We make drive and steering parts for radio-controlled model cars. A customer's 1/18 scale crawler needs a micro steering servo of the 9 g class, for new cars and as a spare.

1. Volume is 200,000 a year. Factory cost is at most €2.00 each, with steering arm and plug.
2. It drops into the car's tray: an opening of 23.2 × 12.6 mm, with a notch for the wires at one end, and two 2 mm screws 28 mm apart. There is 18 mm of depth below the tray's mounting face and 19 mm of height above it.
3. At 6 V it turns at 600°/s unloaded and gives 0.15 N·m stalled. Its rated torque is 0.05 N·m, to move 0.4 kg at the steering link.
4. The link's 2 mm ball stud screws into the arm 11 mm from the axis. A second, closer hole gives a slower setting. Customers swap arms, so the output carries the common 20-tooth, 4.7 mm spline.
5. It follows pulses of 500 to 2,500 µs, sent every 20 ms, over 85° each way, and needs no individual adjustment on our line.
6. Free play at the arm is at most 3°.
7. The car supplies 4.8 to 6 V and at most 0.75 A, through a three-pin JR plug. The receiver is 100 mm away.
8. Wheels jam against rocks. The servo must survive stalling at 6 V.
9. It gets splashed in puddles but isn't submerged.
10. Mass is at most 12 g with arm and plug, without the wires.
11. We have moulding, pressure casting, stamping, turning, grinding and electronics assembly in house, and regular suppliers for wire parts, sintered parts, springs, bearings, motors, magnets, plating, printed film and fasteners.

## Design

**A narrow window for the ratio**

The tray fixes the plan, so I start with what drives the servo. A 10 mm brushed motor, 12 mm long and 8 mm over its flats, is about the largest that stands in a 12.6 mm opening with walls round it. Unloaded on 6 V it turns at 26,000 rpm and takes 50 mA, which makes its constant 2.04 mN·m per ampere. Its winding has 8.8 ohms, and bridge and lead add 1.8. Stalled it draws 6/10.6 = 0.57 A and gives 2.04 × (0.566 − 0.05) = 1.05 mN·m.

At 90% a stage over four stages, 0.15 N·m needs a ratio of at least 0.15/(0.00105 × 0.656) = 218. Speed sets the other limit: 600°/s is 100 rpm, and with the gears' drag at about 0.1 A the motor runs at some 23,000 rpm, so the ratio can't pass 230. I take 9:47, 9:39, 10:30 and 7:23, which make 223.

Three stages would save a gear. They lose less, so a ratio of 0.15/(0.00105 × 0.729) = 196 would do. But with 3.3 in the last stage, the first two would still need 7.7 each. On a nine-tooth pinion that is 70 teeth, or 14 mm at module 0.2, and the opening is 12.6 mm wide. Four stages keep every wheel within 10.1 mm. They stack on two axes 6.0 mm apart: the output's own, and a fixed pin between output and motor.

The motor stands upright, so that all gears are plain spurs. Lying along the case, it would need a crown gear, and can and shaft would take 14.9 mm of the length. That leaves too little beside them for a 9 mm position sensor.

**Three mouldings round a deck**

The case is 22.7 × 12.2 mm. A middle case carries a 1.1 mm deck, with motor and sensor hanging below it and gears standing on it. A top case covers the gears and has the mounting ears, and a bottom cover closes over the board. The ears lie directly above the upper seam, so 15.7 mm hangs below the tray. The last stage rises into a round turret, and the arm's hub ends 17.1 mm above the tray.

All three are injection moulded in nylon (PA6). It fills the 0.8 mm walls beside the wheels, and it serves greased as the output's bearing, so I need no ball bearings, which the cost aim would hardly bear. Outer walls have 0.5° of draft. The bores for pin and output shaft are formed in one mould half, so that their 6.0 mm distance doesn't depend on how the halves close. A step on the deck centres the top case with 0.03 mm of clearance all round, which lines the turret up with the deck.

**What a stall does to the teeth**

Modules grow from 0.2 to 0.4 and faces from 0.8 to 3.4 mm as the torque rises. At the output, 0.154 N·m on a 4.6 mm pitch radius is 33 N on the teeth. The last three stages have 25° flanks for broader roots.

I estimate root tension at stall, one tooth carrying all of it, at 32 MPa in the bottom gear, 55 in the centre gear, 87 in the top gear and 92 in the output gear. Damp nylon yields at about 45 MPa and glass-filled nylon holds about 110. So the bottom gear is plain nylon, and the centre and output gears are glass-filled. The top gear has only seven teeth, and each meshes 3.3 times as often as one on the output. Glass-filled nylon would leave it little margin, so it is die-cast zinc, good for about 220 MPa. Metal gears throughout would be stronger, but three moulded wheels serve the cost.

The gear pin is a hardened 1.0 mm dowel. The top gear's teeth push it with 41 N, 1.85 mm from its upper support and 6.8 mm from its seat. That is 60 N·mm, or about 610 MPa, too much for soft steel.

The output gear runs in the turret with a 4.94 mm journal in a 5.0 mm bore, and in the deck by a 1.2 mm steel shaft pressed into it. The centre gear idles on that same shaft.

**Feedback without lost motion**

A magnet and chip could sense the output, but a carbon potentiometer costs less and snaps into the deck from below. Its hollow rotor takes the shaft's lower flat, and the upper flat keys the output gear. Such a flat is only 0.49 mm from middle to edge, so 0.01 mm of play there is 1.2° each way. Hence both flats are ground to ±0.01 mm, two crush ribs grip the upper one, and a sprung tongue in the rotor presses on the lower.

The flats also fix neutral to the lug that stops the output. They turn the arm as well, by up to 2.3° together. The track can be off by 4.4°, and a clock 2% out misreads the longest pulse by 50 µs, or 4.3°. With 85° commanded, some servos would then reach only 74°. So the controller has a 1% clock, which is off by 2.4° at most, and commands 95° each way. The three errors add up to 9.1°, and the ends lie between 85.9° and 104.1°.

The lug meets two ribs under the turret's roof at 105°, 10° beyond the commanded travel, so no servo runs against its stops untrimmed. With the lug at a stop, the flats can put the potentiometer at 107.3°, and its track reaches 110°.

**Board, lead and arm**

One board of 20.2 × 9.8 mm lies under motor and potentiometer and is soldered straight to their tabs and legs. That saves the internal wires and the time to fit them. The lead leaves between middle case and cover, which pinch its 1.1 mm wires by 0.2 mm, and a bead of sealant closes the slot inside. Both seams are stepped against splashes.

The arm is one moulding in glass-filled nylon, on the spline and held by a 2 × 5 mm screw. An overload clutch would protect the teeth, but spline, screw seat and screw recess already take 5.5 mm of height, and the car leaves only 1.9 mm above them for a spring and its catch. I leave it out.

**Assembly and repair**

Pin, shaft and the three compound gears go onto the deck from above. The output gear is pressed onto the shaft while an anvil backs the shaft from below, which is why the board comes late. The top case goes on, and the servo is turned over for potentiometer, motor with its pinion, board and solder. Then follow sealant, cover and four 1.2 × 18 mm screws, which run through cover and middle case into the top case. Label, arm and plug come last. Each servo then runs from end to end at 6 V, and any that turns slower than 600°/s is put aside. The arm can be replaced; with motor and potentiometer soldered in, the rest is swapped whole.

**Check against the brief**

- Volume and cost: moulds and castings suit 200,000 a year. Not costed; plain bearings, a potentiometer, a single metal gear and a board without internal wires serve the €2.00. A costing of parts and labour has to confirm it before release.
- Tray: met. The case leaves 0.5 and 0.4 mm in the opening, the holes are 28 mm apart, and it takes 15.7 of the 18 mm below and 17.1 of the 19 mm above. The lead leaves at one end, for the notch.
- Speed and torque at 6 V: just over 600°/s and 0.154 N·m by calculation. Both margins are small; torque rests on 90% a stage and speed on 0.1 A of drag, so both are to be tested. At 4.8 V they fall to about 470°/s and 0.12 N·m.
- Link load: met. 0.4 kg at 11 mm is 0.043 N·m, under the rated 0.05.
- Arm and spline: met, with 20 teeth on 4.7 mm, and 1.7 mm pilot holes for the stud at 11.0 and 7.2 mm.
- Travel without adjustment: not shown yet. Of the 95° commanded each way by pulses of 500 and 2,500 µs, track, clock and flats together can take up to 9.1°. That leaves 85.9°, and the controller's dead band, which isn't in the sum, has to fit into the 0.9° to spare. Some servos go on to 104°, still inside the stops. The true ends are to be tested. An offset at neutral is left to the transmitter's trim.
- Play: estimated at 2° with the fits as drawn, to be tested. But journal, turret bore and top gear's bore may each come out 0.04 mm looser. At the output's teeth, 4.6 mm from the axis, that adds about 0.1 mm, or 1.2°, so the loosest servos would pass 3°. These tolerances have to be narrowed before release.
- Supply and lead: met at stall, with 0.57 of the 0.75 A, in length, with about 120 mm of free wire for the 100 mm, and in the three-pin JR plug. A reversal at full speed adds the motor's own 4.9 V and would draw (6 + 4.9)/10.6 = 1.0 A for an instant, so the controller first switches the motor off until the output turns slower than 200°/s. The motor then adds only 1.6 V, and the draw is (6 + 1.6)/10.6 = 0.72 A; to be tested.
- Stall: to be tested. The output gear has the least margin, 92 against 110 MPa. The pin's tip presses on its nylon hole with 32 N over 1.0 × 0.9 mm, or 36 MPa. The winding heats with 0.566² × 8.8 = 2.8 W, at first some 7 K a second in a 0.9 g armature, so a long jam at full current can burn it out. After 3 s, or some 21 K, the controller therefore cuts the current to what the rated torque needs, 0.05/(223 × 0.656 × 0.00204) + 0.05 = 0.22 A, until the arm moves again. That leaves 0.4 W in the winding, and a wheel still jammed then gets only a third of the push. How hot the winding gets in a long jam, or in one jam after another, is open until the test.
- Splashes: to be tested; there is no gasket.
- Mass: met by estimate. Bought parts weigh 5.1 g, the case 2.9, gears and shaft 1.7, arm and bare board 0.8. That is 10.5 of the 12 g, and leaves 1.5 g for the board's components, solder and grease.

Two weak spots come from my own choices. Without a clutch, a crash or a hand that forces the powered servo can break teeth. That stays open: the customer has yet to say whether the car's steering has a sprung servo saver. If it hasn't, the arm needs a clutch, and the car more height above it. And the small running bores have only 0.03 mm of play, so they may come out at most 0.025 mm under size. Ordinary moulding at ±0.05 mm would make some bind, so they are formed on ground core pins, and the run at the end of the line finds any servo that still binds.

design.py (build123d, millimetres) builds the pieces and their assembly, and ends with product, the parts list, where each made piece names the folder of its shop programs. Its other words: bodies: what moves as one, the first standing still; joins: how the copies of a body hold; joints: a tree, each at 0 in the pose drawn; couples: gears, screws, belts and cables; cables: drawn only; order: each copy with the way it comes from, and how far; show: about six seconds of the product at work; stands: false if it is held, hung or bolted down; mounted: what a wall, door or bench holds; part_of: the larger machine; in_place: wound, tied or threaded where it sits; carries: the load of its use; yearly: how many are made in a year; spec: the ratings, loads, sizes and flows of such a product; drives: what moves each axis; tools: tool points with their payload; tolerances: datums, sizes and fits that matter, by piece. Part 1 of 2:

FILE: design.py
"""9 g micro steering servo of a 1/18 scale crawler: motor, four spur stages, potentiometer and board in a case of three mouldings.

The servo's own axes: Z along the output from the base, X along the case toward the motor, Y across it.
"""

import math
from collections import namedtuple

from build123d import *


# ---- Case
CASE_L, CASE_W, CASE_R = 22.7, 12.2, 0.4
LOWER_SEAM, UPPER_SEAM, CASE_H = 5.5, 15.7, 22.5
WALL = 1.0
GEAR_WALL, COVER_FLOOR = 0.8, 0.9  # beside the wheels and under the board's parts
DRAFT = 0.5
EDGE_R, DECK_END_R, SEAM_BREAK = 0.3, 1.0, 0.1
ROOT_R = 0.25  # inside corners
LEAD_IN, SMALL_LEAD_IN = 0.3, 0.12
STEP_H, STEP_R, STEP_PLAY = 0.5, 0.5, 0.1  # both seams are stepped against splashes
DECK_PLAY = 0.03  # round the deck's step, which centres the turret over the deck's bores
SKIRT_T = 0.45  # of the middle case, round the cover's tongue
EAR_SPAN, EAR_T = 32.4, 2.3
EAR_PITCH, EAR_HOLE_D, EAR_SLIT = 28.0, 2.0, 1.0  # 9 g servo bay: 2 mm screws, 28 apart
TURRET_D, TURRET_TOP, TURRET_R = 11.8, 26.7, 0.5
BOSS_D, PIP_D, PIP_H = 5.8, 2.6, 0.3
TURRET_ROOM_D, BOSS_ROOM_D = 10.3, 4.3
NOTCH_H, NOTCH_R = 0.7, 1.1
LABEL_L, LABEL_W, LABEL_T, LABEL_R, LABEL_X = 6.4, 10.4, 0.1, 0.5, 7.05

# ---- Screws
SCREW_INSET = 1.2
SCREW_D, SCREW_L, SCREW_PITCH, SCREW_HEAD_D, SCREW_HEAD_H = 1.2, 18.0, 0.4, 2.0, 0.6
SCREW_CLEAR_D, SCREW_PILOT_D, SCREW_PILOT_DEPTH = 1.3, 1.0, 4.4
POST_R, LEDGE_R = 1.3, 2.1
HORN_SCREW_D, HORN_SCREW_L, HORN_SCREW_PITCH, HORN_SCREW_HEAD_D, HORN_SCREW_HEAD_H = 2.0, 5.0, 0.6, 3.8, 0.8
HORN_SCREW_CLEAR_D, HORN_SCREW_PILOT_D, HORN_SCREW_PILOT_DEPTH = 2.2, 1.7, 4.7
CORNERS = [(sx * (CASE_L / 2 - SCREW_INSET), sy * (CASE_W / 2 - SCREW_INSET)) for sx in (-1, 1) for sy in (-1, 1)]

# ---- Gear train, 223 : 1
Stage = namedtuple("Stage", "module pinion wheel angle shift short face")  # shift: + on the pinion, - on the wheel; short: off the pinion's tips, in modules
STAGES = [
    Stage(0.2, 9, 47, 20, 0.45, 0.08, 0.8),
    Stage(0.25, 9, 39, 25, 0.35, 0.11, 1.1),  # the larger pressure angle gives broader roots
    Stage(0.3, 10, 30, 25, 0.3, 0.05, 2.1),
    Stage(0.4, 7, 23, 25, 0.3, 0.12, 3.4),
]
BACKLASH, TIP_ROOM, ROOT_RISE = 0.1, 0.25, 0.2  # in modules; a wheel's root round rises this far past the pinion's tips
# The small bores are formed on ground core pins within one mould half. Bands of the moulded fits, under and over the size as drawn:
RUN_BAND, JOURNAL_BAND, TIP_BAND = (-0.025, 0.04), (-0.04, 0.04), (-0.06, 0.04)  # running bores; the output's journal and its bore; the hole for the pin's tip
SEAT_BAND, PINION_BAND, SOCKET_BAND = (-0.055, 0.01), (-0.04, 0.02), (-0.03, 0.05)  # the pin's seat, the pinion's bore and the output gear's socket
RUN_PLAY, PILOT_PLAY = 0.03, 0.01  # on the diameter: of a gear on its axle, and of the pin's tip and the motor's nose
END_FLOAT, WHEEL_GAP = 0.05, 0.35  # at each thrust face, and between wheels that overlap
SEAT_GRIP, PIN_GRIP = 0.1, 0.01  # interference of seats and of small bores; a flat, hook or stop backs each
GATE_R, GATE_D, NYLON_GATES = 2.9, 0.7, 3
WELL_D, WELL_H, STUB_ROOM = 1.6, 0.3, 0.08  # each gate lies in a well in the wheel's underside
CENTRES = [s.module * (s.pinion + s.wheel) / 2 for s in STAGES]
OUTPUT_X = -CASE_L / 2 + 6.1
PIN_X = OUTPUT_X + CENTRES[-1]
MOTOR_X = PIN_X + CENTRES[0]

# ---- Gear deck and what stands on it
DECK_T = 1.1
DECK_TOP = UPPER_SEAM + STEP_H
DECK_UNDER = DECK_TOP - DECK_T
PARTITION_T = 0.9
PIN_D, PIN_L, PIN_SEAT = 1.0, 12.0, 2.1
PIN_BOSS_D, PIN_COLLAR_D, PIN_COLLAR_H, PIN_ROOM = 2.8, 2.4, 0.15, 0.3
PIN_Z = DECK_TOP - PIN_SEAT
BOTTOM_GEAR_Z = DECK_TOP + PIN_COLLAR_H + END_FLOAT
CENTRE_GEAR_Z = BOTTOM_GEAR_Z + STAGES[0].face + WHEEL_GAP
TOP_GEAR_Z = CENTRE_GEAR_Z + STAGES[1].face + WHEEL_GAP
OUTPUT_GEAR_Z = TOP_GEAR_Z + STAGES[2].face + WHEEL_GAP
THRUST_Z = 25.0  # of the collar over the top gear
PINION_Z, PINION_H = 16.3, 1.6
KEEPER_T, KEEPER_GAP = 0.7, 0.4
SHAFT_D, SHAFT_FLAT, SHAFT_BELOW = 1.2, 0.95, 3.8  # the flat is measured from the shaft's back
ROTOR_FLAT_L, GEAR_FLAT_L, SOCKET_L = 2.6, 1.6, 2.85
SHAFT_COLLAR_D, SHAFT_COLLAR_EDGE, BORE_LEAD_IN = 2.1, 0.05, 0.1
SHAFT_PLACE = 0.02  # plus or minus, on the ground collar and tip, which set the end float of centre gear and output
FLAT_PLACE = 0.01  # plus or minus, on both ground flats, which turn the potentiometer without play
CRUSH_H, CRUSH_R, CRUSH_PITCH = 0.06, 0.1, 0.7  # two crush ribs on the flat of the output gear's socket
SHAFT_Z = DECK_TOP + END_FLOAT
SHAFT_COLLAR_H, SHAFT_ABOVE = CENTRE_GEAR_Z - END_FLOAT - SHAFT_Z, OUTPUT_GEAR_Z + SOCKET_L - SHAFT_Z
SHAFT_FLATS = [(-SHAFT_BELOW, ROTOR_FLAT_L), (SHAFT_ABOVE - GEAR_FLAT_L, GEAR_FLAT_L)]  # where each starts, and its length
BEARING_D, BEARING_PLAY, SHOULDER_D = 5.0, 0.06, 5.8
JOURNAL_D = BEARING_D - BEARING_PLAY
OUTPUT_HUB_D, OUTPUT_RIM_D, OUTPUT_WEB, OUTPUT_RIB = 3.2, 5.9, 1.1, 0.7
LUG_TEETH, STOP_ANGLE, STOP_ARC_T, STOP_ROOM = 3, 11, 0.7, 0.15
LUG_ANGLE = LUG_TEETH * 360 / STAGES[-1].wheel
SPLINE_TEETH, SPLINE_D, SPLINE_ROOT_D, SPLINE_H, SPLINE_PLAY = 20, 4.7, 4.2, 2.5, 0.02  # 20T micro servo spline, a push fit
TRAVEL, HARD_STOP = 95, 105  # each way from neutral, so that 85 is sure; the potentiometer's track runs to 110

# ---- Horn
HORN_Z, HORN_ANGLE = 27.3, -22  # neutral is square across the case
HUB_D, HUB_H, HUB_R, RECESS_D = 8.4, 5.5, 0.5, 4.6
HORN_FLOOR = 0.8
ARM_HOLES, ARM_HOLE_D = (7.2, 11.0), 1.7  # pilots for a 2 mm ball stud
ARM_ROOT_W, ARM_TIP_D, ARM_TOP, ARM_ROOT_T, ARM_TIP_T = 6.6, 5.2, 2.7, 2.7, 2.2
PAD_W, PAD_H, PAD_SLANT = 4.5, 1.4, 25

# ---- Motor (M10 size) and potentiometer
MOTOR_D, MOTOR_FLATS, MOTOR_L, MOTOR_CAP_H, MOTOR_SHEET = 10.0, 8.0, 12.0, 1.5, 0.4
MOTOR_NOSE_D, MOTOR_NOSE_H, MOTOR_TAIL_D, MOTOR_TAIL_H = 4.0, 1.0, 3.0, 0.9
MOTOR_SHAFT_D, MOTOR_SHAFT_FLAT, MOTOR_SHAFT_OUT = 1.0, 0.8, 2.9
MOTOR_SEAT, MOTOR_PLAY = 2.8, 0.1
UNIT_PLAY, BUSH_PLAY = 0.05, 0.02  # inside the motor
MAGNET_BORE, ARMATURE_D, ARMATURE_H, ARMATURE_TOP = 6.6, 6.2, 5.0, -2.0
POLE_ANGLE, COIL_FROM, COIL_TO, COIL_W, COIL_H, COMMUTATOR_D = 95, 0.3, 2.5, 2.2, 7.0, 2.0
TAB_Y, TAB_W, TAB_T, LEG_OUT = 3.3, 0.7, 0.2, 0.5
POT_L, POT_W, POT_H, POT_CORNER = 9.0, 9.2, 4.0, 1.6
POT_ROTOR_D, POT_ROTOR_H, POT_HUB_D = 7.2, 2.4, 3.0
POT_PLAY, POT_FLOAT = 0.12, 0.15  # the rotor floats further than the output, so it carries no load
TONGUE_T, TONGUE_L, TONGUE_PRESS = 0.25, 2.0, 0.03
HOOK_Y, HOOK_W, HOOK_T, HOOK_ROOT, HOOK_SLIT = 4.0, 1.6, 0.5, 3.2, 0.3
BARB, BARB_H, BARB_LAND, HOOK_PLAY = 0.35, 0.9, 0.15, 0.03
BARB_ROOM = 0.15  # the deck is sunk under each barb, so that it always catches
POT_TAB_W, POT_TAB_H = 5.6, 1.2
POT_LEG_X, POT_LEG_PITCH, POT_LEG_D = 0.5, 2.0, 0.5
POT_RIB_T, POT_RIB_H, POT_RIB_X = 0.8, 2.8, 2.0

# ---- Board
BOARD_L, BOARD_W, BOARD_T, BOARD_PLAY = 20.2, 9.8, 0.8, 0.2
BOARD_TOP = DECK_UNDER - MOTOR_L
BOARD_Z = BOARD_TOP - BOARD_T
TAB_HOLE_D, LEG_HOLE_D, WIRE_HOLE_D = 1.0, 0.7, 0.7
WIRE_PAD_X, WIRE_PAD_PITCH = -7.0, 1.6
TAIL_HOLE_D = MOTOR_TAIL_D + 2 * BOARD_PLAY
TAB_HOLES = [(MOTOR_X, side * TAB_Y) for side in (1, -1)]
LEG_HOLES = [(POT_LEG_X, k * POT_LEG_PITCH) for k in (1, 0, -1)]
WIRE_HOLES = [(WIRE_PAD_X, k * WIRE_PAD_PITCH) for k in (1, 0, -1)]

# ---- Lead and plug
WIRE_D = 1.1
PINCH = 0.2
SEAL_W, SEAL_H, SEAL_T, SEAL_FILM = 5.4, 3.0, 0.8, 0.02
PLUG_L, PLUG_W, PLUG_T, PLUG_PITCH = 14.0, 7.9, 2.6, 2.54  # JR servo plug, for 0.64 square pins at 2.54
PLUG_KEY, PLUG_KEY_L = 0.7, 8.8
WINDOW_FROM, LATCH_FROM, WINDOW_TO, LATCH_W = 3.3, 5.6, 8.2, 1.2
PLUG_CELL, PLUG_MOUTH, PLUG_FRONT = 1.9, 0.9, 0.8
CONTACT_W, CONTACT_T, CONTACT_L = 1.7, 0.2, 10.0

AXIS_HEIGHT = 13.6
SERVO = Pos(0, 0, AXIS_HEIGHT) * Rot(90, 0, 0)
PLUG = Pos(-22.2, -10, 8.1) * Rot(-32, -15.5, -21) * Pos(-PLUG_L, 0, 0)
# The ribbon's middle from the case to the plug: x, y, z, its roll from upright, and the spacing of its wires in diameters
RIBBON = [
    (-15.4, -4.5, 13.6, 5, 1), (-20.7, -1.7, 13.9, 10, 1), (-25.3, 2.8, 14.6, 10, 1), (-28.2, 8.5, 15.4, 5, 1),
    (-29.5, 14.8, 16.1, 0, 1), (-27.4, 20.2, 17.1, -5, 1), (-22.4, 23.2, 18.1, -10, 1), (-16.0, 23.9, 19.0, -10, 1),
    (-9.7, 23.0, 19.8, -10, 1), (-3.6, 20.7, 20.6, -10, 1), (0.8, 16.1, 21.3, -5, 1), (2.8, 10.0, 21.9, 5, 1),
    (2.0, 3.6, 22.1, 20, 1), (-1.1, -2.1, 22.0, 45, 1), (-5.2, -7.1, 22.0, 65, 1), (-10.2, -12.0, 21.2, 80, 1),
    (-13.6, -13.3, 18.5, 90, 1), (-16.2, -12.6, 14.4, 102, 1.2), (-18.9, -11.3, 10.8, 114, 1.8),
]

UP = (Align.CENTER, Align.CENTER, Align.MIN)
DOWN = (Align.CENTER, Align.CENTER, Align.MAX)
SLOPE = math.tan(math.radians(DRAFT))


def level(z):
    return Plane.XY.offset(z)


def polar(radius, degrees):
    return radius * math.cos(math.radians(degrees)), radius * math.sin(math.radians(degrees))


def top_edges(part):
    return part.edges().group_by(Axis.Z)[-1]


def bottom_edges(part):
    return part.edges().group_by(Axis.Z)[0]


def drafted_round(d, height, mode=Mode.ADD):
    """A round of diameter d at its foot that narrows upward by the draft."""
    Cone(d / 2, d / 2 - height * SLOPE, height, align=UP, mode=mode)


def lead_in(d, size, opens):
    """The chamfer at the mouth of a hole that opens upward (1) or downward (-1)."""
    Cone(d / 2 + size, d / 2, size, rotation=(90 + 90 * opens, 0, 0), align=UP, mode=Mode.SUBTRACT)


def plan(inset=0.0):
    """The case in plan, set in all round."""
    with BuildSketch() as outline:
        RectangleRounded(CASE_L - 2 * inset, CASE_W - 2 * inset, CASE_R)
    return outline.sketch


def flatted(d, flats):
    """A circle with two flats that face along X."""
    with BuildSketch() as outline:
        Circle(d / 2)
        Rectangle(flats, 2 * d, mode=Mode.INTERSECT)
    return outline.sketch


def d_cut(d, flat, play=0.0):
    """A circle with one flat, which faces +X and lies this far from the circle's back."""
    with BuildSketch() as outline:
        Circle((d + play) / 2)
        with Locations((flat + (play - d) / 2, 0)):
            Rectangle(d, d, align=(Align.MIN, Align.CENTER), mode=Mode.SUBTRACT)
    return outline.sketch


def sector(inner, outer, middle, angle):
    with BuildSketch() as outline:
        Polygon((0, 0), *(polar(2 * outer, middle + k * angle / 2) for k in (-1, 0, 1)), align=None)
        Circle(outer, mode=Mode.INTERSECT)
        Circle(inner, mode=Mode.SUBTRACT)
    return outline.sketch


def spline_outline(play=0.0):
    step = 360 / SPLINE_TEETH
    tooth = [(SPLINE_ROOT_D, -0.4), (SPLINE_D, -0.12), (SPLINE_D, 0.12), (SPLINE_ROOT_D, 0.4)]
    with BuildSketch() as outline:
        Polygon(*(polar((d + play) / 2, (k + part) * step) for k in range(SPLINE_TEETH) for d, part in tooth), align=None)
    return outline.sketch


def tip_radii(stage):
    """Of the pinion and of the wheel."""
    return stage.module * (stage.pinion / 2 + 1 + stage.shift - stage.short), stage.module * (stage.wheel / 2 + 1 - stage.shift)


def teeth(stage, wheel):
    """The involute outline of a stage's wheel or pinion, with round roots and a tooth on +X."""
    m, angle = stage.module, math.radians(stage.angle)
    count, shift = (stage.wheel, -stage.shift) if wheel else (stage.pinion, stage.shift)
    tip, mate = tip_radii(stage)[::-1] if wheel else tip_radii(stage)
    root = m * ((stage.pinion + stage.wheel) / 2 - TIP_ROOM) - mate
    foot = root + m * (TIP_ROOM + (ROOT_RISE if wheel else 0))
    base = m * count / 2 * math.cos(angle)
    thickness = m * (math.pi / 2 + 2 * shift * math.tan(angle) - BACKLASH / 2)

    def half(radius):
        roll = math.acos(min(base / radius, 1))
        return math.degrees(thickness / (m * count) + math.tan(angle) - angle - math.tan(roll) + roll)

    radii, step = [foot + (tip - foot) * k / 4 for k in range(5)], 360 / count
    with BuildSketch() as outline:
        with BuildLine():
            for middle in (k * step for k in range(count)):
                Spline(*(polar(r, middle - half(r)) for r in radii))
                ThreePointArc(*(polar(tip, middle + k * half(tip)) for k in (-1, 0, 1)))
                Spline(*(polar(r, middle + half(r)) for r in reversed(radii)))
                ThreePointArc(polar(foot, middle + half(foot)), polar(root, middle + step / 2), polar(foot, middle + step - half(foot)))
        make_face()
    return outline.sketch


def between_posts(wall, play=0.0):
    """The plan inside walls of this thickness, less the four screw posts."""
    with BuildSketch() as outline:
        Rectangle(CASE_L - 2 * (wall + play), CASE_W - 2 * (wall + play))
        with Locations(*CORNERS):
            Circle(POST_R + play, mode=Mode.SUBTRACT)
        fillet(outline.vertices(), STEP_R - play)
    return outline.sketch


def motor_outline(play=0.0):
    return flatted(MOTOR_D + 2 * play, MOTOR_FLATS + 2 * play)


def lead_slot():
    """Half in the cover and half in the middle case, which pinch the ribbon between them."""
    with BuildSketch() as outline:
        SlotOverall(3 * WIRE_D, WIRE_D - PINCH)
    return outline.sketch


def make_bottom_cover():
    """Origin: the middle of its base. Its inside is."""
    depth = LOWER_SEAM + STEP_H - COVER_FLOOR
    with BuildPart() as room:
        extrude(level(LOWER_SEAM + STEP_H) * plan(WALL), -depth, taper=DRAFT)
        fillet(bottom_edges(room), ROOT_R)
        with Locations(*((x, y, COVER_FLOOR) for x, y in CORNERS)):
            drafted_round(2 * (POST_R + depth * SLOPE), depth, Mode.SUBTRACT)
            drafted_round(2 * LEDGE_R, BOARD_Z - BOARD_PLAY - COVER_FLOOR, Mode.SUBTRACT)  # ledges that catch board and motor in a knock
        extrude(Pos(MOTOR_X, 0, LOWER_SEAM + STEP_H) * motor_outline(MOTOR_PLAY), BOARD_Z - LOWER_SEAM - STEP_H, taper=DRAFT)
    with BuildPart() as cover:
        extrude(level(LOWER_SEAM) * plan(), -LOWER_SEAM, taper=DRAFT)
        fillet(bottom_edges(cover), EDGE_R)
        chamfer(top_edges(cover), SEAM_BREAK)
        extrude(level(LOWER_SEAM) * between_posts(SKIRT_T, STEP_PLAY), STEP_H)  # tongue
        chamfer(top_edges(cover), SEAM_BREAK)
        add(room, mode=Mode.SUBTRACT)
        with BuildSketch():  # notches for the screw heads
            for x, y in CORNERS:
                with Locations((x + math.copysign(NOTCH_R, x), y + math.copysign(NOTCH_R, y))):
                    RectangleRounded(4 * NOTCH_R, 4 * NOTCH_R, NOTCH_R)
        extrude(amount=NOTCH_H, mode=Mode.SUBTRACT)
        with Locations(*CORNERS):
            Cone(SCREW_CLEAR_D / 2, SCREW_CLEAR_D / 2 + LOWER_SEAM * SLOPE, LOWER_SEAM, align=UP, mode=Mode.SUBTRACT)
        extrude(Plane.YZ.offset(-CASE_L / 2) * Pos(0, LOWER_SEAM) * lead_slot(), 2 * WALL, mode=Mode.SUBTRACT)
        with Locations((-CASE_L / 2, 0, LOWER_SEAM)):
            Box(3 * WALL, 3 * WIRE_D, STEP_H, align=UP, mode=Mode.SUBTRACT)
    return cover.part


def make_middle_case():
    """Origin: the middle of the lower seam. Its inside is."""
    height, under, deck = UPPER_SEAM - LOWER_SEAM, DECK_UNDER - LOWER_SEAM, DECK_TOP - LOWER_SEAM
    pin_floor = PIN_Z - LOWER_SEAM
    partition = MOTOR_X - MOTOR_FLATS / 2 - MOTOR_PLAY - PARTITION_T
    with BuildPart() as room:  # for the potentiometer and the board's parts
        with BuildSketch():
            with Locations((-CASE_L / 2 + WALL, 0)):
                RectangleRounded(partition + CASE_L / 2 - WALL, CASE_W - 2 * WALL, CASE_R, align=(Align.MIN, Align.CENTER))
        extrude(amount=under, taper=DRAFT)
        fillet(top_edges(room), ROOT_R)
        with Locations(*((x, y, 0) for x, y in CORNERS[:2])):
            Cone(POST_R, POST_R + under * SLOPE, under, align=UP, mode=Mode.SUBTRACT)
        with Locations((PIN_X, 0, under)):
            Cylinder(PIN_BOSS_D / 2, under - pin_floor + WALL, align=DOWN, mode=Mode.SUBTRACT)
        with BuildPart(mode=Mode.SUBTRACT):  # ribs that grip the potentiometer
            with Locations((OUTPUT_X, 0, under)):
                with GridLocations(2 * POT_RIB_X, 0, 2, 1):
                    Box(POT_RIB_T, CASE_W, POT_RIB_H, align=DOWN)
                Box(2 * (PIN_X - OUTPUT_X), POT_RIB_T, POT_RIB_H, align=DOWN)
                Box(POT_L - SEAT_GRIP, POT_W - SEAT_GRIP, POT_RIB_H, align=DOWN, mode=Mode.SUBTRACT)
            with BuildSketch(level(under - POT_RIB_H)):
                with Locations((OUTPUT_X, 0)):
                    Rectangle(POT_L - SEAT_GRIP + 2 * LEAD_IN, POT_W - SEAT_GRIP + 2 * LEAD_IN)
            extrude(amount=LEAD_IN, taper=45, mode=Mode.SUBTRACT)
    with BuildPart() as case:
        extrude(plan(), height, taper=DRAFT)
        chamfer(top_edges(case) + bottom_edges(case), SEAM_BREAK)
        extrude(level(height) * between_posts(GEAR_WALL, DECK_PLAY), STEP_H)
        chamfer(top_edges(case), SMALL_LEAD_IN)
        with Locations((PIN_X, 0, deck)):
            Cylinder(PIN_COLLAR_D / 2, PIN_COLLAR_H, align=UP)
        add(room, mode=Mode.SUBTRACT)
        extrude(between_posts(SKIRT_T), STEP_H + STEP_PLAY, mode=Mode.SUBTRACT)  # rebate for the cover's tongue
        # Motor pocket: drafted, then a straight seat that grips the can
        extrude(Pos(MOTOR_X, 0) * motor_outline(MOTOR_PLAY), under - MOTOR_SEAT, taper=DRAFT, mode=Mode.SUBTRACT)
        extrude(Pos(MOTOR_X, 0) * motor_outline(-SEAT_GRIP / 2), under, mode=Mode.SUBTRACT)
        with Locations((MOTOR_X, 0, under)):
            Cylinder((MOTOR_NOSE_D + PILOT_PLAY) / 2, DECK_T, align=UP, mode=Mode.SUBTRACT)
            lead_in(MOTOR_NOSE_D + PILOT_PLAY, LEAD_IN, -1)
        with Locations((OUTPUT_X, 0, under)):  # the output's lower bearing; its square rim carries the shaft's collar
            Cylinder((SHAFT_D + RUN_PLAY) / 2, DECK_T, align=UP, mode=Mode.SUBTRACT)
            with PolarLocations(HOOK_Y + HOOK_T + HOOK_PLAY, 2, start_angle=90):  # windows for the potentiometer's hooks
                Box(HOOK_T + BARB + SMALL_LEAD_IN, HOOK_W + HOOK_SLIT, DECK_T, align=(Align.MAX, Align.CENTER, Align.MIN), mode=Mode.SUBTRACT)
                with Locations((0, 0, DECK_T - BARB_ROOM)):  # sunk seats for their barbs
                    Box(WALL, HOOK_W + HOOK_SLIT, BARB_ROOM, align=(Align.MIN, Align.CENTER, Align.MIN), mode=Mode.SUBTRACT)
        with Locations((PIN_X, 0, deck + PIN_COLLAR_H)):
            Cylinder((PIN_D - PIN_GRIP) / 2, PIN_SEAT + PIN_COLLAR_H, align=DOWN, mode=Mode.SUBTRACT)
            lead_in(PIN_D - PIN_GRIP, SMALL_LEAD_IN, 1)
        with Locations(*((x, y, height / 2) for x, y in CORNERS)):  # screw holes, drafted from both ends
            for turn in (0, 180):
                Cone(SCREW_CLEAR_D / 2, SCREW_CLEAR_D / 2 + height / 2 * SLOPE, height / 2, rotation=(turn, 0, 0), align=UP, mode=Mode.SUBTRACT)
        extrude(Plane.YZ.offset(-CASE_L / 2) * lead_slot(), 2 * WALL, mode=Mode.SUBTRACT)
    return case.part


def make_top_case():
    """Origin: the middle of the upper seam."""
    height, turret = CASE_H - UPPER_SEAM, TURRET_TOP - UPPER_SEAM
    ceiling, roof, thrust = height - WALL, turret - WALL, THRUST_Z - UPPER_SEAM
    stop_foot = OUTPUT_GEAR_Z + STAGES[-1].face + STOP_ROOM - UPPER_SEAM
    stop_inner, stop_face = SHOULDER_D / 2 + STOP_ROOM, 180 - HARD_STOP - LUG_ANGLE / 2
    keeper_foot = PINION_Z + PINION_H + KEEPER_GAP - UPPER_SEAM
    with BuildPart() as tower:  # turret and boss
        for x, d in ((OUTPUT_X, TURRET_D), (PIN_X, BOSS_D)):
            with BuildPart() as round_top:
                with Locations((x, 0, ceiling)):
                    drafted_round(d, turret - ceiling)
                fillet(top_edges(round_top), TURRET_R)
        with Locations((PIN_X, 0, turret)):
            drafted_round(PIP_D, PIP_H)
    with BuildPart() as room:  # for the gears
        extrude(between_posts(GEAR_WALL), ceiling, taper=DRAFT)
        fillet(top_edges(room), ROOT_R)
        with Locations((OUTPUT_X, 0, ceiling - WALL)):
            drafted_round(TURRET_ROOM_D, roof - ceiling + WALL)
        fillet(top_edges(room), ROOT_R)
        with Locations((PIN_X, 0, ceiling)):
            drafted_round(BOSS_ROOM_D, roof - ceiling)
        with Locations((PIN_X, 0, roof)):  # the top gear runs against this collar
            Cylinder(PIN_COLLAR_D / 2, roof - thrust, align=DOWN, mode=Mode.SUBTRACT)
        with BuildSketch(level(stop_foot)):  # two ribs stop the output gear's lug, and an arc between them backs both
            with Locations((OUTPUT_X, 0)):
                add(sector(stop_inner, stop_inner + STOP_ARC_T, 0, 2 * stop_face))
                for side in (1, -1):
                    add(sector(stop_inner, TURRET_D / 2, side * (stop_face - STOP_ANGLE / 2), STOP_ANGLE))
        extrude(amount=roof - stop_foot, mode=Mode.SUBTRACT)
        with BuildSketch(level(ceiling)):  # a rib over the motor's pinion keeps it in mesh
            with Locations((MOTOR_X, 0)):
                Rectangle(CASE_L / 2 - MOTOR_X, KEEPER_T, align=(Align.MIN, Align.CENTER))
        extrude(amount=keeper_foot - ceiling, taper=DRAFT, mode=Mode.SUBTRACT)
    with BuildPart() as case:
        with BuildSketch():
            Rectangle(CASE_L, CASE_W)
        extrude(amount=height, taper=DRAFT)
        fillet(top_edges(case).sort_by(Axis.X)[-1], DECK_END_R)
        across = case.edges().filter_by(Axis.Y).filter_by_position(Axis.X, 0, CASE_L)  # the two that bound that round
        fillet(case.edges() - across - bottom_edges(case), CASE_R)
        with BuildSketch():
            RectangleRounded(EAR_SPAN, CASE_W, CASE_R)
        extrude(amount=EAR_T, taper=DRAFT)
        chamfer(bottom_edges(case), SEAM_BREAK)
        add(tower)
        add(room, mode=Mode.SUBTRACT)
        with BuildSketch():  # mounting holes, slit to the ears' tips
            with PolarLocations(EAR_PITCH / 2, 2):
                Circle(EAR_HOLE_D / 2)
                Rectangle(EAR_SPAN - EAR_PITCH, EAR_SLIT, align=(Align.MIN, Align.CENTER))
        extrude(amount=EAR_T, mode=Mode.SUBTRACT)
        with Locations((OUTPUT_X, 0, roof)):  # the output's greased upper bearing
            Cylinder(BEARING_D / 2, WALL, align=UP, mode=Mode.SUBTRACT)
            lead_in(BEARING_D, SMALL_LEAD_IN, -1)
        with Locations((PIN_X, 0, thrust)):  # holds the gear pin's tip
            Cylinder((PIN_D + PILOT_PLAY) / 2, PIN_Z + PIN_L + PIN_ROOM - THRUST_Z, align=UP, mode=Mode.SUBTRACT)
            lead_in(PIN_D + PILOT_PLAY, SMALL_LEAD_IN, -1)
        with Locations(*CORNERS):
            Cylinder(SCREW_PILOT_D / 2, SCREW_PILOT_DEPTH, align=UP, mode=Mode.SUBTRACT)
            lead_in(SCREW_PILOT_D, SMALL_LEAD_IN, -1)
    return case.part


def make_label():
    """Self-adhesive film, without its print."""
    with BuildPart() as label:
        with BuildSketch():
            RectangleRounded(LABEL_L, LABEL_W, LABEL_R)
        extrude(amount=LABEL_T)
    return label.part


def pinion_teeth(stage, height):
    """Chamfered at the upper end, which slides into mesh."""
    with BuildPart() as pinion:
        Cylinder(tip_radii(stage)[0] + SMALL_LEAD_IN, height, align=UP)
        chamfer(top_edges(pinion), LEAD_IN + SMALL_LEAD_IN)
        extrude(teeth(stage, wheel=False), height, mode=Mode.INTERSECT)
    return pinion.part


def make_pinion():
    with BuildPart() as pinion:
        add(pinion_teeth(STAGES[0], PINION_H))
        extrude(d_cut(MOTOR_SHAFT_D, MOTOR_SHAFT_FLAT, -PIN_GRIP), PINION_H, mode=Mode.SUBTRACT)
        lead_in(MOTOR_SHAFT_D - 2 * SMALL_LEAD_IN, 1.5 * SMALL_LEAD_IN, -1)
    return pinion.part


def well_depth(stage):
    return min(WELL_H, stage.face / 4)


def gate_wells(stage, count):
    """They keep the gates' stubs, drawn at their longest, off the wheel below."""
    with PolarLocations(GATE_R, count):
        Cone(WELL_D / 2, WELL_D / 2 - SMALL_LEAD_IN, well_depth(stage), align=UP, mode=Mode.SUBTRACT)
        with Locations((0, 0, STUB_ROOM)):
            Cylinder(GATE_D / 2, well_depth(stage), align=UP)


def compound_gear(stage, height, axle, gates):
    """The wheel of one stage under the pinion of the next, whose end is the upper thrust face. Origin: the middle of its underside."""
    with BuildPart() as gear:
        extrude(teeth(STAGES[stage], wheel=True), STAGES[stage].face)
        add(pinion_teeth(STAGES[stage + 1], height))
        Cylinder((axle + RUN_PLAY) / 2, height, align=UP, mode=Mode.SUBTRACT)
        lead_in(axle + RUN_PLAY, BORE_LEAD_IN, -1)
        gate_wells(STAGES[stage], gates)
    return gear.part


def make_bottom_gear():
    return compound_gear(0, TOP_GEAR_Z - END_FLOAT - BOTTOM_GEAR_Z, PIN_D, NYLON_GATES)


def make_centre_gear():
    return compound_gear(1, OUTPUT_GEAR_Z - END_FLOAT - CENTRE_GEAR_Z, SHAFT_D, NYLON_GATES)


def make_top_gear():
    return compound_gear(2, THRUST_Z - END_FLOAT - TOP_GEAR_Z, PIN_D, 1)


def make_output_gear():
    """Origin: the middle of its underside; the stop lug lies on -X, where the teeth never mesh."""
    face, shoulder, seat = STAGES[-1].face, TURRET_TOP - WALL - END_FLOAT - OUTPUT_GEAR_Z, HORN_Z - OUTPUT_GEAR_Z
    with BuildPart() as spline:
        extrude(level(seat) * spline_outline(), SPLINE_H)
        with BuildPart(mode=Mode.INTERSECT) as blank:
            Cylinder(JOURNAL_D / 2, seat + SPLINE_H, align=UP)
            chamfer(top_edges(blank), LEAD_IN + SMALL_LEAD_IN)
    with BuildPart() as pockets:  # between hub and rim
        with BuildSketch() as ring:
            Circle(OUTPUT_RIM_D / 2)
            Circle(OUTPUT_HUB_D / 2, mode=Mode.SUBTRACT)
            with PolarLocations(0, 2, angular_range=180):
                Rectangle(OUTPUT_RIM_D, OUTPUT_RIB, mode=Mode.SUBTRACT)
            fillet(ring.vertices(), CASE_R)
        extrude(amount=face - OUTPUT_WEB)
        fillet(top_edges(pockets), ROOT_R)
    with BuildPart() as gear:
        extrude(teeth(STAGES[-1], wheel=True), face)
        Cylinder(SHOULDER_D / 2, shoulder, align=UP)
        Cylinder(JOURNAL_D / 2, seat, align=UP)
        extrude(sector(JOURNAL_D / 2, tip_radii(STAGES[-1])[1], 180, LUG_ANGLE), shoulder - END_FLOAT)
        add(spline)
        add(pockets, mode=Mode.SUBTRACT)
        gate_wells(STAGES[-1], 1)
        extrude(d_cut(SHAFT_D, SHAFT_FLAT, -PIN_GRIP), SOCKET_L, mode=Mode.SUBTRACT)  # the socket's flat clocks the lug to the potentiometer
        with Locations((SHAFT_FLAT - (SHAFT_D + PIN_GRIP) / 2 - CRUSH_H + CRUSH_R, 0, SOCKET_L)):  # crush ribs keep the shaft from turning in it
            with GridLocations(0, CRUSH_PITCH, 1, 2):
                Cylinder(CRUSH_R, GEAR_FLAT_L, align=DOWN)
        Cylinder((SHAFT_D - PIN_GRIP) / 2, SOCKET_L - GEAR_FLAT_L, align=UP, mode=Mode.SUBTRACT)
        lead_in(SHAFT_D - PIN_GRIP, SMALL_LEAD_IN, -1)
        with Locations((0, 0, SOCKET_L - GEAR_FLAT_L)):
            lead_in(SHAFT_D - PIN_GRIP - 2 * LEAD_IN, LEAD_IN, -1)
        with Locations((0, 0, seat + SPLINE_H)):
            Cylinder(HORN_SCREW_PILOT_D / 2, HORN_SCREW_PILOT_DEPTH, align=DOWN, mode=Mode.SUBTRACT)
            lead_in(HORN_SCREW_PILOT_D, LEAD_IN, 1)
    return gear.part


def make_sensor_shaft():
    """Its collar stands on the deck and carries the centre gear. Two flats in line key the output gear to the potentiometer. Origin: the collar's underside."""
    with BuildPart() as shaft:
        Cylinder(SHAFT_COLLAR_D / 2, SHAFT_COLLAR_H, align=UP)
        chamfer(top_edges(shaft) + bottom_edges(shaft), SHAFT_COLLAR_EDGE)
        with Locations((0, 0, -SHAFT_BELOW)):
            Cylinder(SHAFT_D / 2, SHAFT_BELOW + SHAFT_ABOVE, align=UP)
        chamfer(top_edges(shaft) + bottom_edges(shaft), SMALL_LEAD_IN)
        for start, length in SHAFT_FLATS:
            with Locations((SHAFT_FLAT - SHAFT_D / 2, 0, start)):
                Box(SHAFT_D, SHAFT_D, length, align=(Align.MIN, Align.CENTER, Align.MIN), mode=Mode.SUBTRACT)
    return shaft.part


def arm_outline(root, tip):
    """Runs from the hub along -Y and ends round about the outer hole."""
    reach = ARM_HOLES[-1]
    lean = math.degrees(math.asin((root - tip) / 2 / reach))
    (x0, y0), (x1, y1) = polar(root / 2, -lean), polar(tip / 2, -lean)
    with BuildSketch() as outline:
        with BuildLine():
            Polyline((x1, y1 - reach), (x0, y0), (-x0, y0), (-x1, y1 - reach))
            ThreePointArc((-x1, y1 - reach), (0, -reach - tip / 2), (x1, y1 - reach))
        make_face()
    return outline.sketch


def make_horn():
    """Origin: the middle of the hub's underside; the arm lies along -Y."""
    length = ARM_HOLES[-1] + ARM_TIP_D / 2
    with BuildPart() as arm:
        extrude(level(ARM_TOP) * arm_outline(ARM_ROOT_W, ARM_TIP_D), -ARM_ROOT_T, taper=DRAFT)
        with BuildSketch(Plane.YZ):  # the underside rises toward the tip
            Polygon((0, 0), (-length, ARM_ROOT_T - ARM_TIP_T), (-length, 0), align=None)
        extrude(amount=ARM_ROOT_W, both=True, mode=Mode.SUBTRACT)
        extrude(level(ARM_TOP) * arm_outline(PAD_W, PAD_W), PAD_H, taper=PAD_SLANT)
    with BuildPart() as horn:
        with BuildSketch(Plane.XZ):
            Polygon((0, 0), (HUB_D / 2 - ARM_TOP * SLOPE, 0), (HUB_D / 2, ARM_TOP), (HUB_D / 2 - (HUB_H - ARM_TOP) * SLOPE, HUB_H), (0, HUB_H), align=None)
        revolve(axis=Axis.Z)
        fillet(top_edges(horn) + bottom_edges(horn), HUB_R)
        add(arm)
        with BuildPart(mode=Mode.SUBTRACT) as recess:
            with Locations((0, 0, HUB_H)):
                Cylinder(RECESS_D / 2, HUB_H - SPLINE_H - HORN_FLOOR, align=DOWN)
            fillet(bottom_edges(recess), ROOT_R)
        extrude(spline_outline(SPLINE_PLAY), SPLINE_H, mode=Mode.SUBTRACT)
        lead_in(SPLINE_ROOT_D, LEAD_IN + SMALL_LEAD_IN, -1)
        Cylinder(HORN_SCREW_CLEAR_D / 2, HUB_H, align=UP, mode=Mode.SUBTRACT)
        with Locations(*((0, -reach) for reach in ARM_HOLES)):
            Cylinder(ARM_HOLE_D / 2, HUB_H, align=UP, mode=Mode.SUBTRACT)
    return horn.part


def make_board():
    """The bare board. Origin: the middle of its underside."""
    with BuildPart() as board:
        with BuildSketch():
            Rectangle(BOARD_L, BOARD_W)
            with Locations(*CORNERS):
                Circle(POST_R + BOARD_PLAY, mode=Mode.SUBTRACT)
            for places, d in (([(MOTOR_X, 0)], TAIL_HOLE_D), (TAB_HOLES, TAB_HOLE_D), (LEG_HOLES, LEG_HOLE_D), (WIRE_HOLES, WIRE_HOLE_D)):
                with Locations(*places):
                    Circle(d / 2, mode=Mode.SUBTRACT)
        extrude(amount=BOARD_T)
    return board.part


# ---- Bought parts, to their catalogue sizes


def tapping_screw(d, length, head_d, head_h):
    with BuildPart() as screw:
        Cylinder(head_d / 2, head_h, align=UP)
        fillet(top_edges(screw), head_h / 2)
        Cylinder(d / 2, length, align=DOWN)
        chamfer(bottom_edges(screw), d / 5)
        with BuildSketch(level(head_h)):  # cross recess
            with PolarLocations(0, 2, angular_range=180):
                Rectangle(0.6 * head_d, 0.15 * head_d)
        extrude(amount=-0.7 * head_h, mode=Mode.SUBTRACT)
    return screw.part


def make_case_screw():
    return tapping_screw(SCREW_D, SCREW_L, SCREW_HEAD_D, SCREW_HEAD_H)


def make_horn_screw():
    return tapping_screw(HORN_SCREW_D, HORN_SCREW_L, HORN_SCREW_HEAD_D, HORN_SCREW_HEAD_H)


def make_gear_pin():
    with BuildPart() as pin:
        Cylinder(PIN_D / 2, PIN_L, align=UP)
        chamfer(pin.edges().filter_by(GeomType.CIRCLE), PIN_D / 10)
    return pin.part


def make_motor_can():
    """With its two magnets and its front bush. Origin of the motor's parts: the middle of its front face."""
    length = MOTOR_L - MOTOR_CAP_H
    with BuildPart() as can:
        extrude(motor_outline(), -length)
        fillet(top_edges(can), LEAD_IN)
        Cylinder(MOTOR_NOSE_D / 2, MOTOR_NOSE_H, align=UP)
        chamfer(top_edges(can), SMALL_LEAD_IN)
        with Locations((0, 0, -MOTOR_SHEET)):
            Cylinder(MAGNET_BORE / 2, length, align=DOWN, mode=Mode.SUBTRACT)
        extrude(level(-length) * motor_outline(-MOTOR_SHEET), MOTOR_CAP_H, mode=Mode.SUBTRACT)
        Hole((MOTOR_SHAFT_D + BUSH_PLAY) / 2)
    return can.part


def make_motor_cap():
    """The brush holder, with the rear bush and both solder tabs."""
    with BuildPart() as cap:
        extrude(level(-MOTOR_L) * motor_outline(-UNIT_PLAY), MOTOR_CAP_H)
        with Locations((0, 0, -MOTOR_L)):
            Cylinder(MOTOR_TAIL_D / 2, MOTOR_TAIL_H, align=DOWN)
            Cylinder((MOTOR_SHAFT_D + BUSH_PLAY) / 2, MOTOR_CAP_H, align=UP, mode=Mode.SUBTRACT)
            with GridLocations(0, 2 * TAB_Y, 1, 2):
                Box(TAB_W, TAB_T, BOARD_T + LEG_OUT, align=DOWN)
    return cap.part


def make_motor_armature():
    """Shaft, three wound poles and commutator."""
    foot, flat = -MOTOR_L + UNIT_PLAY, PINION_Z - DECK_UNDER
    with BuildPart() as armature:
        with Locations((0, 0, foot)):
            Cylinder(MOTOR_SHAFT_D / 2, flat - foot, align=UP)
        extrude(level(flat) * d_cut(MOTOR_SHAFT_D, MOTOR_SHAFT_FLAT), MOTOR_SHAFT_OUT - flat)
        chamfer(top_edges(armature), SMALL_LEAD_IN)
        for pole in (0, 120, 240):
            extrude(level(ARMATURE_TOP) * sector(COIL_TO, ARMATURE_D / 2, pole, POLE_ANGLE), -ARMATURE_H)
        with Locations((0, 0, ARMATURE_TOP - ARMATURE_H / 2)):
            with PolarLocations(COIL_FROM, 3):
                Box(COIL_TO - COIL_FROM, COIL_W, COIL_H, align=(Align.MIN, Align.CENTER, Align.CENTER))
        with Locations((0, 0, -MOTOR_L + MOTOR_CAP_H + UNIT_PLAY)):
            Cylinder(COMMUTATOR_D / 2, MOTOR_L - MOTOR_CAP_H - MOTOR_SHEET - 2 * UNIT_PLAY, align=UP)
    return armature.part


def make_potentiometer():
    """The body with its carbon track, three legs, and two hooks that snap through the deck. Origin of body and rotor: the middle of its top."""
    leg_x, back, catch = POT_LEG_X - OUTPUT_X, HOOK_Y + HOOK_T, DECK_T + HOOK_PLAY
    with BuildPart() as hook:
        with BuildSketch(Plane.XZ):
            Polygon((HOOK_Y, -HOOK_ROOT), (back, -HOOK_ROOT), (back, catch), (back + BARB, catch), (back + BARB, catch + BARB_LAND),
                    (back - SMALL_LEAD_IN, catch + BARB_H), (HOOK_Y, catch + BARB_H), align=None)
        extrude(amount=HOOK_W / 2, both=True)
    with BuildPart() as body:
        Box(POT_L, POT_W, POT_H, align=DOWN)
        chamfer(body.edges().filter_by(Axis.Z), POT_CORNER)
        with Locations((0, 0, -POT_H)):
            Box(leg_x + POT_LEG_D, POT_TAB_W, POT_TAB_H, align=(Align.MIN, Align.CENTER, Align.MIN))
        with Locations(*((leg_x, y, -POT_H) for _, y in LEG_HOLES)):
            Cylinder(POT_LEG_D / 2, DECK_UNDER - POT_H - BOARD_Z + LEG_OUT, align=DOWN)
        Cylinder((POT_ROTOR_D + POT_PLAY) / 2, POT_ROTOR_H + 2 * POT_FLOAT, align=DOWN, mode=Mode.SUBTRACT)
        Hole((POT_HUB_D + POT_PLAY) / 2)
        with PolarLocations(HOOK_Y - 2 * HOOK_SLIT, 2, start_angle=90):
            Box(POT_W, HOOK_W + 2 * HOOK_SLIT, HOOK_ROOT, align=(Align.MIN, Align.CENTER, Align.MAX), mode=Mode.SUBTRACT)
        with PolarLocations(0, 2, start_angle=90):
            add(hook)
    return body.part


def make_potentiometer_rotor():
    """The flat of its hole is a sprung tongue: the shaft slides in it, but has no play in turning."""
    flat = SHAFT_FLAT - SHAFT_D / 2
    with BuildPart() as rotor:
        with Locations((0, 0, -POT_FLOAT)):
            Cylinder(POT_ROTOR_D / 2, POT_ROTOR_H, align=DOWN)
            Cylinder(POT_HUB_D / 2, POT_H - POT_FLOAT, align=DOWN)
        with BuildSketch():
            add(d_cut(SHAFT_D, SHAFT_FLAT - TONGUE_PRESS - RUN_PLAY / 2, RUN_PLAY))
            with Locations((flat + 1.5 * TONGUE_T, 0)):
                SlotOverall(TONGUE_L, TONGUE_T, rotation=90)
        extrude(amount=-POT_H, mode=Mode.SUBTRACT)
        with Locations((0, 0, -POT_FLOAT)):
            lead_in(2 * flat, LEAD_IN, 1)
    return rotor.part


def make_lead_seal():
    """A bead of sealant round the ribbon, inside the end wall."""
    with BuildPart() as bead:
        with BuildSketch():
            SlotOverall(SEAL_W, SEAL_H)
        extrude(amount=SEAL_T)
        fillet(top_edges(bead), SEAL_T / 2)
        with BuildSketch():
            SlotOverall(3 * WIRE_D, WIRE_D)
        extrude(amount=SEAL_T, mode=Mode.SUBTRACT)
    return bead.part


def make_plug():
    """Origin: the middle of its mouth; the wires leave along +X and the latch windows face +Z."""
    ahead = (Align.MIN, Align.CENTER, Align.CENTER)
    with BuildPart() as plug:
        Box(PLUG_KEY_L, PLUG_W, PLUG_T, align=ahead)
        chamfer(plug.edges().filter_by(Axis.X).group_by(Axis.Z)[0], PLUG_KEY)
        with Locations((PLUG_KEY_L, 0)):
            Box(PLUG_L - PLUG_KEY_L, PLUG_W, PLUG_T, align=ahead)
        with GridLocations(0, PLUG_PITCH, 1, 3):
            Box(PLUG_L, PLUG_MOUTH, PLUG_MOUTH, align=ahead, mode=Mode.SUBTRACT)
            with Locations((PLUG_FRONT, 0)):
                Box(PLUG_L, PLUG_CELL, PLUG_CELL, align=ahead, mode=Mode.SUBTRACT)
        with BuildSketch(level(PLUG_T / 2)):  # one window round three latches
            with Locations((WINDOW_FROM, 0)):
                Rectangle(WINDOW_TO - WINDOW_FROM, 2 * PLUG_PITCH + PLUG_CELL, align=(Align.MIN, Align.CENTER))
            with Locations(*((LATCH_FROM, k * PLUG_PITCH) for k in (1, 0, -1))):
                Rectangle(WINDOW_TO - LATCH_FROM, LATCH_W, align=(Align.MIN, Align.CENTER), mode=Mode.SUBTRACT)
        extrude(amount=-(PLUG_T - PLUG_CELL) / 2, mode=Mode.SUBTRACT)
        with Locations(*((LATCH_FROM, k * PLUG_PITCH, PLUG_CELL / 2) for k in (1, 0, -1))):
            Box(PLUG_FRONT, LATCH_W, 2 * CONTACT_T, align=(Align.MIN, Align.CENTER, Align.MAX))
    return plug.part


def make_contact():
    # A box for the pin, and an open barrel that is crimped on the wire
    ahead, box = (Align.MIN, Align.CENTER, Align.CENTER), LATCH_FROM - PLUG_FRONT
    with BuildPart() as contact:
        Box(CONTACT_L, CONTACT_W, CONTACT_W, align=ahead)
        Box(CONTACT_L, CONTACT_W - 2 * CONTACT_T, CONTACT_W - 2 * CONTACT_T, align=ahead, mode=Mode.SUBTRACT)
        with Locations((box, 0, CONTACT_W / 2)):
            Box((CONTACT_L - box) / 2, CONTACT_W, CONTACT_W, align=ahead, mode=Mode.SUBTRACT)
    return contact.part


# ---- Places


def placed(x, z, turn=0.0, y=0.0):
    return SERVO * Pos(x, y, z) * Rot(0, 0, turn)


def point(x, y, z, frame=SERVO):
    return [round(v, 3) for v in (frame * Pos(x, y, z)).position]


def meshed(wheel_turn, stage, side):
    """The turn of a stage's pinion that lies toward that side (degrees) of its wheel."""
    return side + 180 + 180 / stage.pinion - (wheel_turn - side) * stage.wheel / stage.pinion


TOP_TURN = meshed(HORN_ANGLE, STAGES[3], 0)
CENTRE_TURN = meshed(TOP_TURN, STAGES[2], 180)
BOTTOM_TURN = meshed(CENTRE_TURN, STAGES[1], 0)
MOTOR_TURN = meshed(BOTTOM_TURN, STAGES[0], 0)


def wire(k):
    """The way of the brown (1), red (0) or yellow (-1) wire, from its pad on the board to its contact in the plug."""
    out, plug_way = Vector(-1, 0, 0), -PLUG.x_axis.direction
    inside, outside = (point(x - CASE_L / 2, k * WIRE_D, LOWER_SEAM) for x in (WALL, 0))
    bend = Edge.make_tangent_arc(inside, -out, point(WIRE_PAD_X, k * WIRE_PAD_PITCH, BOARD_TOP))
    way = [*((bend @ t, -(bend % t)) for t in (1, 0.5, 0)), (outside, out)]
    middle = [Vector(point(-CASE_L / 2, 0, LOWER_SEAM)), *(Vector(row[:3]) for row in RIBBON), Vector(point(PLUG_L, 0, 0, PLUG))]
    for before, here, after, (*_, roll, spacing) in zip(middle, middle[1:], middle[2:], RIBBON):
        along = ((here - before).normalized() + (after - here).normalized()).normalized()
        upright = (Vector(0, 0, 1) - along * along.Z).normalized()
        way.append((here + upright.rotate(Axis((0, 0, 0), along), roll) * k * spacing * WIRE_D, along))
    way += [(point(x, k * PLUG_PITCH, 0, PLUG), plug_way) for x in (PLUG_L, PLUG_FRONT + CONTACT_L - WIRE_D)]
    return [["case", list(at), list(along.normalized())] for at, along in way]

if __name__ == "__main__":
    case_screw, contact = make_case_screw(), make_contact()
    assembly = Compound(children=[
        placed(0, LOWER_SEAM) * make_middle_case(),  # Middle case-1
        placed(0, UPPER_SEAM) * make_top_case(),  # Top case-1
        placed(0, 0) * make_bottom_cover(),  # Bottom cover-1
        *[placed(x, NOTCH_H, y=y) * Rot(180, 0, 0) * case_screw for x, y in CORNERS],  # Case screw
        placed(LABEL_X, CASE_H) * make_label(),  # Label-1
        placed(0, BOARD_Z) * make_board(),  # Board-1
        placed(MOTOR_X, DECK_UNDER) * make_motor_can(),  # Motor can-1
        placed(MOTOR_X, DECK_UNDER) * make_motor_cap(),  # Motor cap-1
        placed(MOTOR_X, DECK_UNDER, MOTOR_TURN) * make_motor_armature(),  # Motor armature-1
        placed(MOTOR_X, PINION_Z, MOTOR_TURN) * make_pinion(),  # Pinion-1
        placed(PIN_X, PIN_Z) * make_gear_pin(),  # Gear pin-1
        placed(PIN_X, BOTTOM_GEAR_Z, BOTTOM_TURN) * make_bottom_gear(),  # Bottom gear-1
        placed(OUTPUT_X, CENTRE_GEAR_Z, CENTRE_TURN) * make_centre_gear(),  # Centre gear-1
        placed(PIN_X, TOP_GEAR_Z, TOP_TURN) * make_top_gear(),  # Top gear-1
        placed(OUTPUT_X, OUTPUT_GEAR_Z, HORN_ANGLE) * make_output_gear(),  # Output gear-1
        placed(OUTPUT_X, SHAFT_Z, HORN_ANGLE) * make_sensor_shaft(),  # Sensor shaft-1
        placed(OUTPUT_X, DECK_UNDER) * make_potentiometer(),  # Potentiometer-1
        placed(OUTPUT_X, DECK_UNDER, HORN_ANGLE) * make_potentiometer_rotor(),  # Potentiometer rotor-1
        placed(OUTPUT_X, HORN_Z, HORN_ANGLE) * make_horn(),  # Horn-1
        placed(OUTPUT_X, HORN_Z + SPLINE_H + HORN_FLOOR) * make_horn_screw(),  # Horn screw-1
        placed(WALL - CASE_L / 2 + SEAL_FILM, LOWER_SEAM) * Rot(90, 90, 0) * make_lead_seal(),  # Lead seal-1
        PLUG * make_plug(),  # Plug-1
        *[PLUG * Pos(PLUG_FRONT, k * PLUG_PITCH, 0) * contact for k in (1, 0, -1)],  # Contact
    ])

VOLTS, MOTOR_OHMS, BRIDGE_OHMS, IDLE_AMPS, IDLE_RPM, STAGE_YIELD = 6, 8.8, 1.8, 0.05, 26000, 0.9  # the bridge's ohms include the lead's
MOTOR_CONSTANT = 1000 * (VOLTS - IDLE_AMPS * MOTOR_OHMS) / (IDLE_RPM * math.pi / 30)  # 2.04 N mm an ampere
MOTOR_STALL = round(MOTOR_CONSTANT * (VOLTS / (MOTOR_OHMS + BRIDGE_OHMS) - IDLE_AMPS), 2)  # 1.05 N mm
STALL_TORQUE = round(MOTOR_STALL / 1000 * math.prod(STAGE_YIELD * s.wheel / s.pinion for s in STAGES), 3)  # 0.154 N m at the output
OUT, IN = [0, -1, 0], [0, 1, 0]  # the servo's +Z and -Z
MOTOR = f"M10 brushed DC motor 10 x 8 x 12, {VOLTS} V, {MOTOR_OHMS} ohm, {IDLE_RPM} rpm and {1000 * IDLE_AMPS:g} mA unloaded"
SENSOR = "servo potentiometer 5 kohm, carbon, 220 degrees, snap-in, hollow rotor for a 1.2 D shaft"
LEAD_PLUG = "JR servo plug, 3 crimp sockets at 2.54, 3 A"
COLLAR_FACE_R = SHAFT_COLLAR_D / 2 - 2 * SHAFT_COLLAR_EDGE
REACH_X, REACH_Y = polar(ARM_HOLES[-1], HORN_ANGLE - 90)


def hinge(name, x, z):
    return {"name": name, "type": "hinge", "on": "case", "moves": name, "at": point(x, 0, z), "axis": OUT}


def mesh(follows, drive, stage, between):
    return {"follows": follows, "drive": drive, "ratio": -stage.wheel / stage.pinion, "between": between}


def own_thread(d, pitch, length):
    return [{"male": True, "d": d, "pitch": -pitch, "from": [0, 0, 0], "to": [0, 0, -length]}]


def fits(*rounds):
    """Round features on the line Y = 0 of a piece, each as its x, its z and its band."""
    return {"features": [{"at": [x, 0, z], "size": list(band)} for x, z, band in rounds]}


product = {
    "name": "9 g micro steering servo",
    "yearly": 200000,
    # The case is nylon, which fills the thin walls beside the wheels and screws and serves as the output's bearing. Teeth and shafts are greased.
    # Tension in the tooth roots at stall, notch included and on one tooth: 32 MPa in the plain nylon bottom gear (it yields at 45 when damp),
    # 55 in the centre gear and 92 in the output gear (glass-filled, 110 when damp), and 87 in the zinc top gear (220). The rated torque gives a third of that.
    "pieces": {
        "Top case": {"folder": "top_case", "material": "PA6", "finish": "black plastic"},
        "Middle case": {"folder": "middle_case", "material": "PA6", "finish": "black plastic"},
        "Bottom cover": {"folder": "bottom_cover", "material": "PA6", "finish": "black plastic"},
        "Label": {"folder": "label", "material": "PET", "finish": "white plastic"},
        "Board": {"folder": "board", "material": "FR4", "finish": "green plastic"},
        "Pinion": {"folder": "pinion", "material": "PA6", "finish": "white plastic"},
        "Bottom gear": {"folder": "bottom_gear", "material": "PA6", "finish": "white plastic"},
        "Centre gear": {"folder": "centre_gear", "material": "PA6-GF30", "finish": "white plastic"},
        "Top gear": {"folder": "top_gear", "material": "zinc", "finish": "zinc"},  # die-cast, since nylon teeth would yield at stall
        "Output gear": {"folder": "output_gear", "material": "PA6-GF30", "finish": "white plastic"},
        "Sensor shaft": {"folder": "sensor_shaft", "material": "bolt steel 23MnB4", "finish": "nickel"},
        "Horn": {"folder": "horn", "material": "PA6-GF30", "finish": "black plastic"},
        "Gear pin": {"bought": "hardened and ground dowel pin 1 x 12, 58 HRC", "material": "bearing steel 100Cr6", "finish": "steel", "grams": 0.07},
        "Case screw": {"bought": "micro pan head tapping screw 1.2 x 18, cross recess PH000", "material": "steel", "finish": "zinc steel", "grams": 0.16, "threads": own_thread(SCREW_D, SCREW_PITCH, SCREW_L)},
        "Horn screw": {"bought": "micro wafer head tapping screw 2 x 5, cross recess PH0", "material": "steel", "finish": "blackened steel", "grams": 0.17, "threads": own_thread(HORN_SCREW_D, HORN_SCREW_PITCH, HORN_SCREW_L)},
        "Motor can": {"bought": MOTOR, "material": "steel", "finish": "zinc steel", "grams": 2.1},
        "Motor cap": {"bought": MOTOR, "material": "PA6", "finish": "black plastic", "grams": 0.2},
        "Motor armature": {"bought": MOTOR, "material": "steel", "finish": "copper", "grams": 0.9},
        "Potentiometer": {"bought": SENSOR, "material": "PBT-GF30", "finish": "#7cc043 plastic", "grams": 0.4},
        "Potentiometer rotor": {"bought": SENSOR, "material": "acetal (POM)", "finish": "black plastic", "grams": 0.15},
        "Lead seal": {"bought": "polychloroprene sealing glue", "material": "rubber CR", "finish": "black rubber", "grams": 0.01},
        "Plug": {"bought": LEAD_PLUG, "material": "PA6", "finish": "black plastic", "grams": 0.2},
        "Contact": {"bought": LEAD_PLUG, "material": "brass", "finish": "tin", "grams": 0.08},
    },
    "tolerances": {
        "Middle case": fits((PIN_X, PIN_Z + PIN_SEAT / 2 - LOWER_SEAM, SEAT_BAND), (OUTPUT_X, DECK_TOP - DECK_T / 2 - LOWER_SEAM, RUN_BAND)),
        "Top case": fits((PIN_X, TURRET_TOP - WALL - UPPER_SEAM, TIP_BAND), (OUTPUT_X, TURRET_TOP - WALL / 2 - UPPER_SEAM, JOURNAL_BAND)),
        "Pinion": fits((0, PINION_H / 2, PINION_BAND)),
        "Bottom gear": fits((0, STAGES[0].face, RUN_BAND)),
        "Centre gear": fits((0, STAGES[1].face, RUN_BAND)),
        "Top gear": fits((0, STAGES[2].face, RUN_BAND)),
        "Output gear": fits((0, (SOCKET_L - GEAR_FLAT_L) / 2, SOCKET_BAND), (JOURNAL_D / 2, TURRET_TOP - WALL / 2 - OUTPUT_GEAR_Z, JOURNAL_BAND)),
        "Sensor shaft": {
            "datums": [[COLLAR_FACE_R, 0, 0], [-SHAFT_D / 2, 0, SHAFT_ABOVE / 2]],
            "features": [
                *({"at": at, "place": SHAFT_PLACE} for at in ([COLLAR_FACE_R, 0, SHAFT_COLLAR_H], [-SHAFT_D / 4, 0, SHAFT_ABOVE])),
                *({"at": [SHAFT_FLAT - SHAFT_D / 2, 0, start + length / 2], "place": FLAT_PLACE} for start, length in SHAFT_FLATS),
            ],
        },
    },
    "bodies": {
        "case": ["Middle case-1"],
        "output": ["Output gear-1", "Sensor shaft-1", "Potentiometer rotor-1", "Horn-1", "Horn screw-1"],
        "top gear": ["Top gear-1"],
        "centre gear": ["Centre gear-1"],
        "bottom gear": ["Bottom gear-1"],
        "armature": ["Motor armature-1", "Pinion-1"],
    },
    "joins": [
        ["Pinion-1", "Motor armature-1", "press"],  # the flat carries the torque, and the top case's rib keeps it on
        ["Sensor shaft-1", "Output gear-1", "press"],  # on its flat's crush ribs, down to the socket's floor
        ["Gear pin-1", "Middle case-1", "press"],  # shut in between two blind holes
        ["Motor can-1", "Middle case-1", "press"],  # keyed by its flats, and shut in by the deck and the cover's ledges
        ["Potentiometer-1", "Middle case-1", "snap"],  # centred by ribs, and hooked over the deck
        ["Motor cap-1", "Board-1", "solder"],
        ["Potentiometer-1", "Board-1", "solder"],
        ["Lead seal-1", "Middle case-1", "glue"],
        ["Label-1", "Top case-1", "glue"],
    ],
    "joints": [
        {**hinge("output", OUTPUT_X, TURRET_TOP), "range": [-TRAVEL - HORN_ANGLE, TRAVEL - HORN_ANGLE]},  # the controller's; the lug meets its stops 10 degrees further
        hinge("top gear", PIN_X, TOP_GEAR_Z),
        hinge("centre gear", OUTPUT_X, CENTRE_GEAR_Z),  # idles on the output's sensor shaft; counted from the case
        hinge("bottom gear", PIN_X, BOTTOM_GEAR_Z),
        hinge("armature", MOTOR_X, DECK_UNDER),
    ],
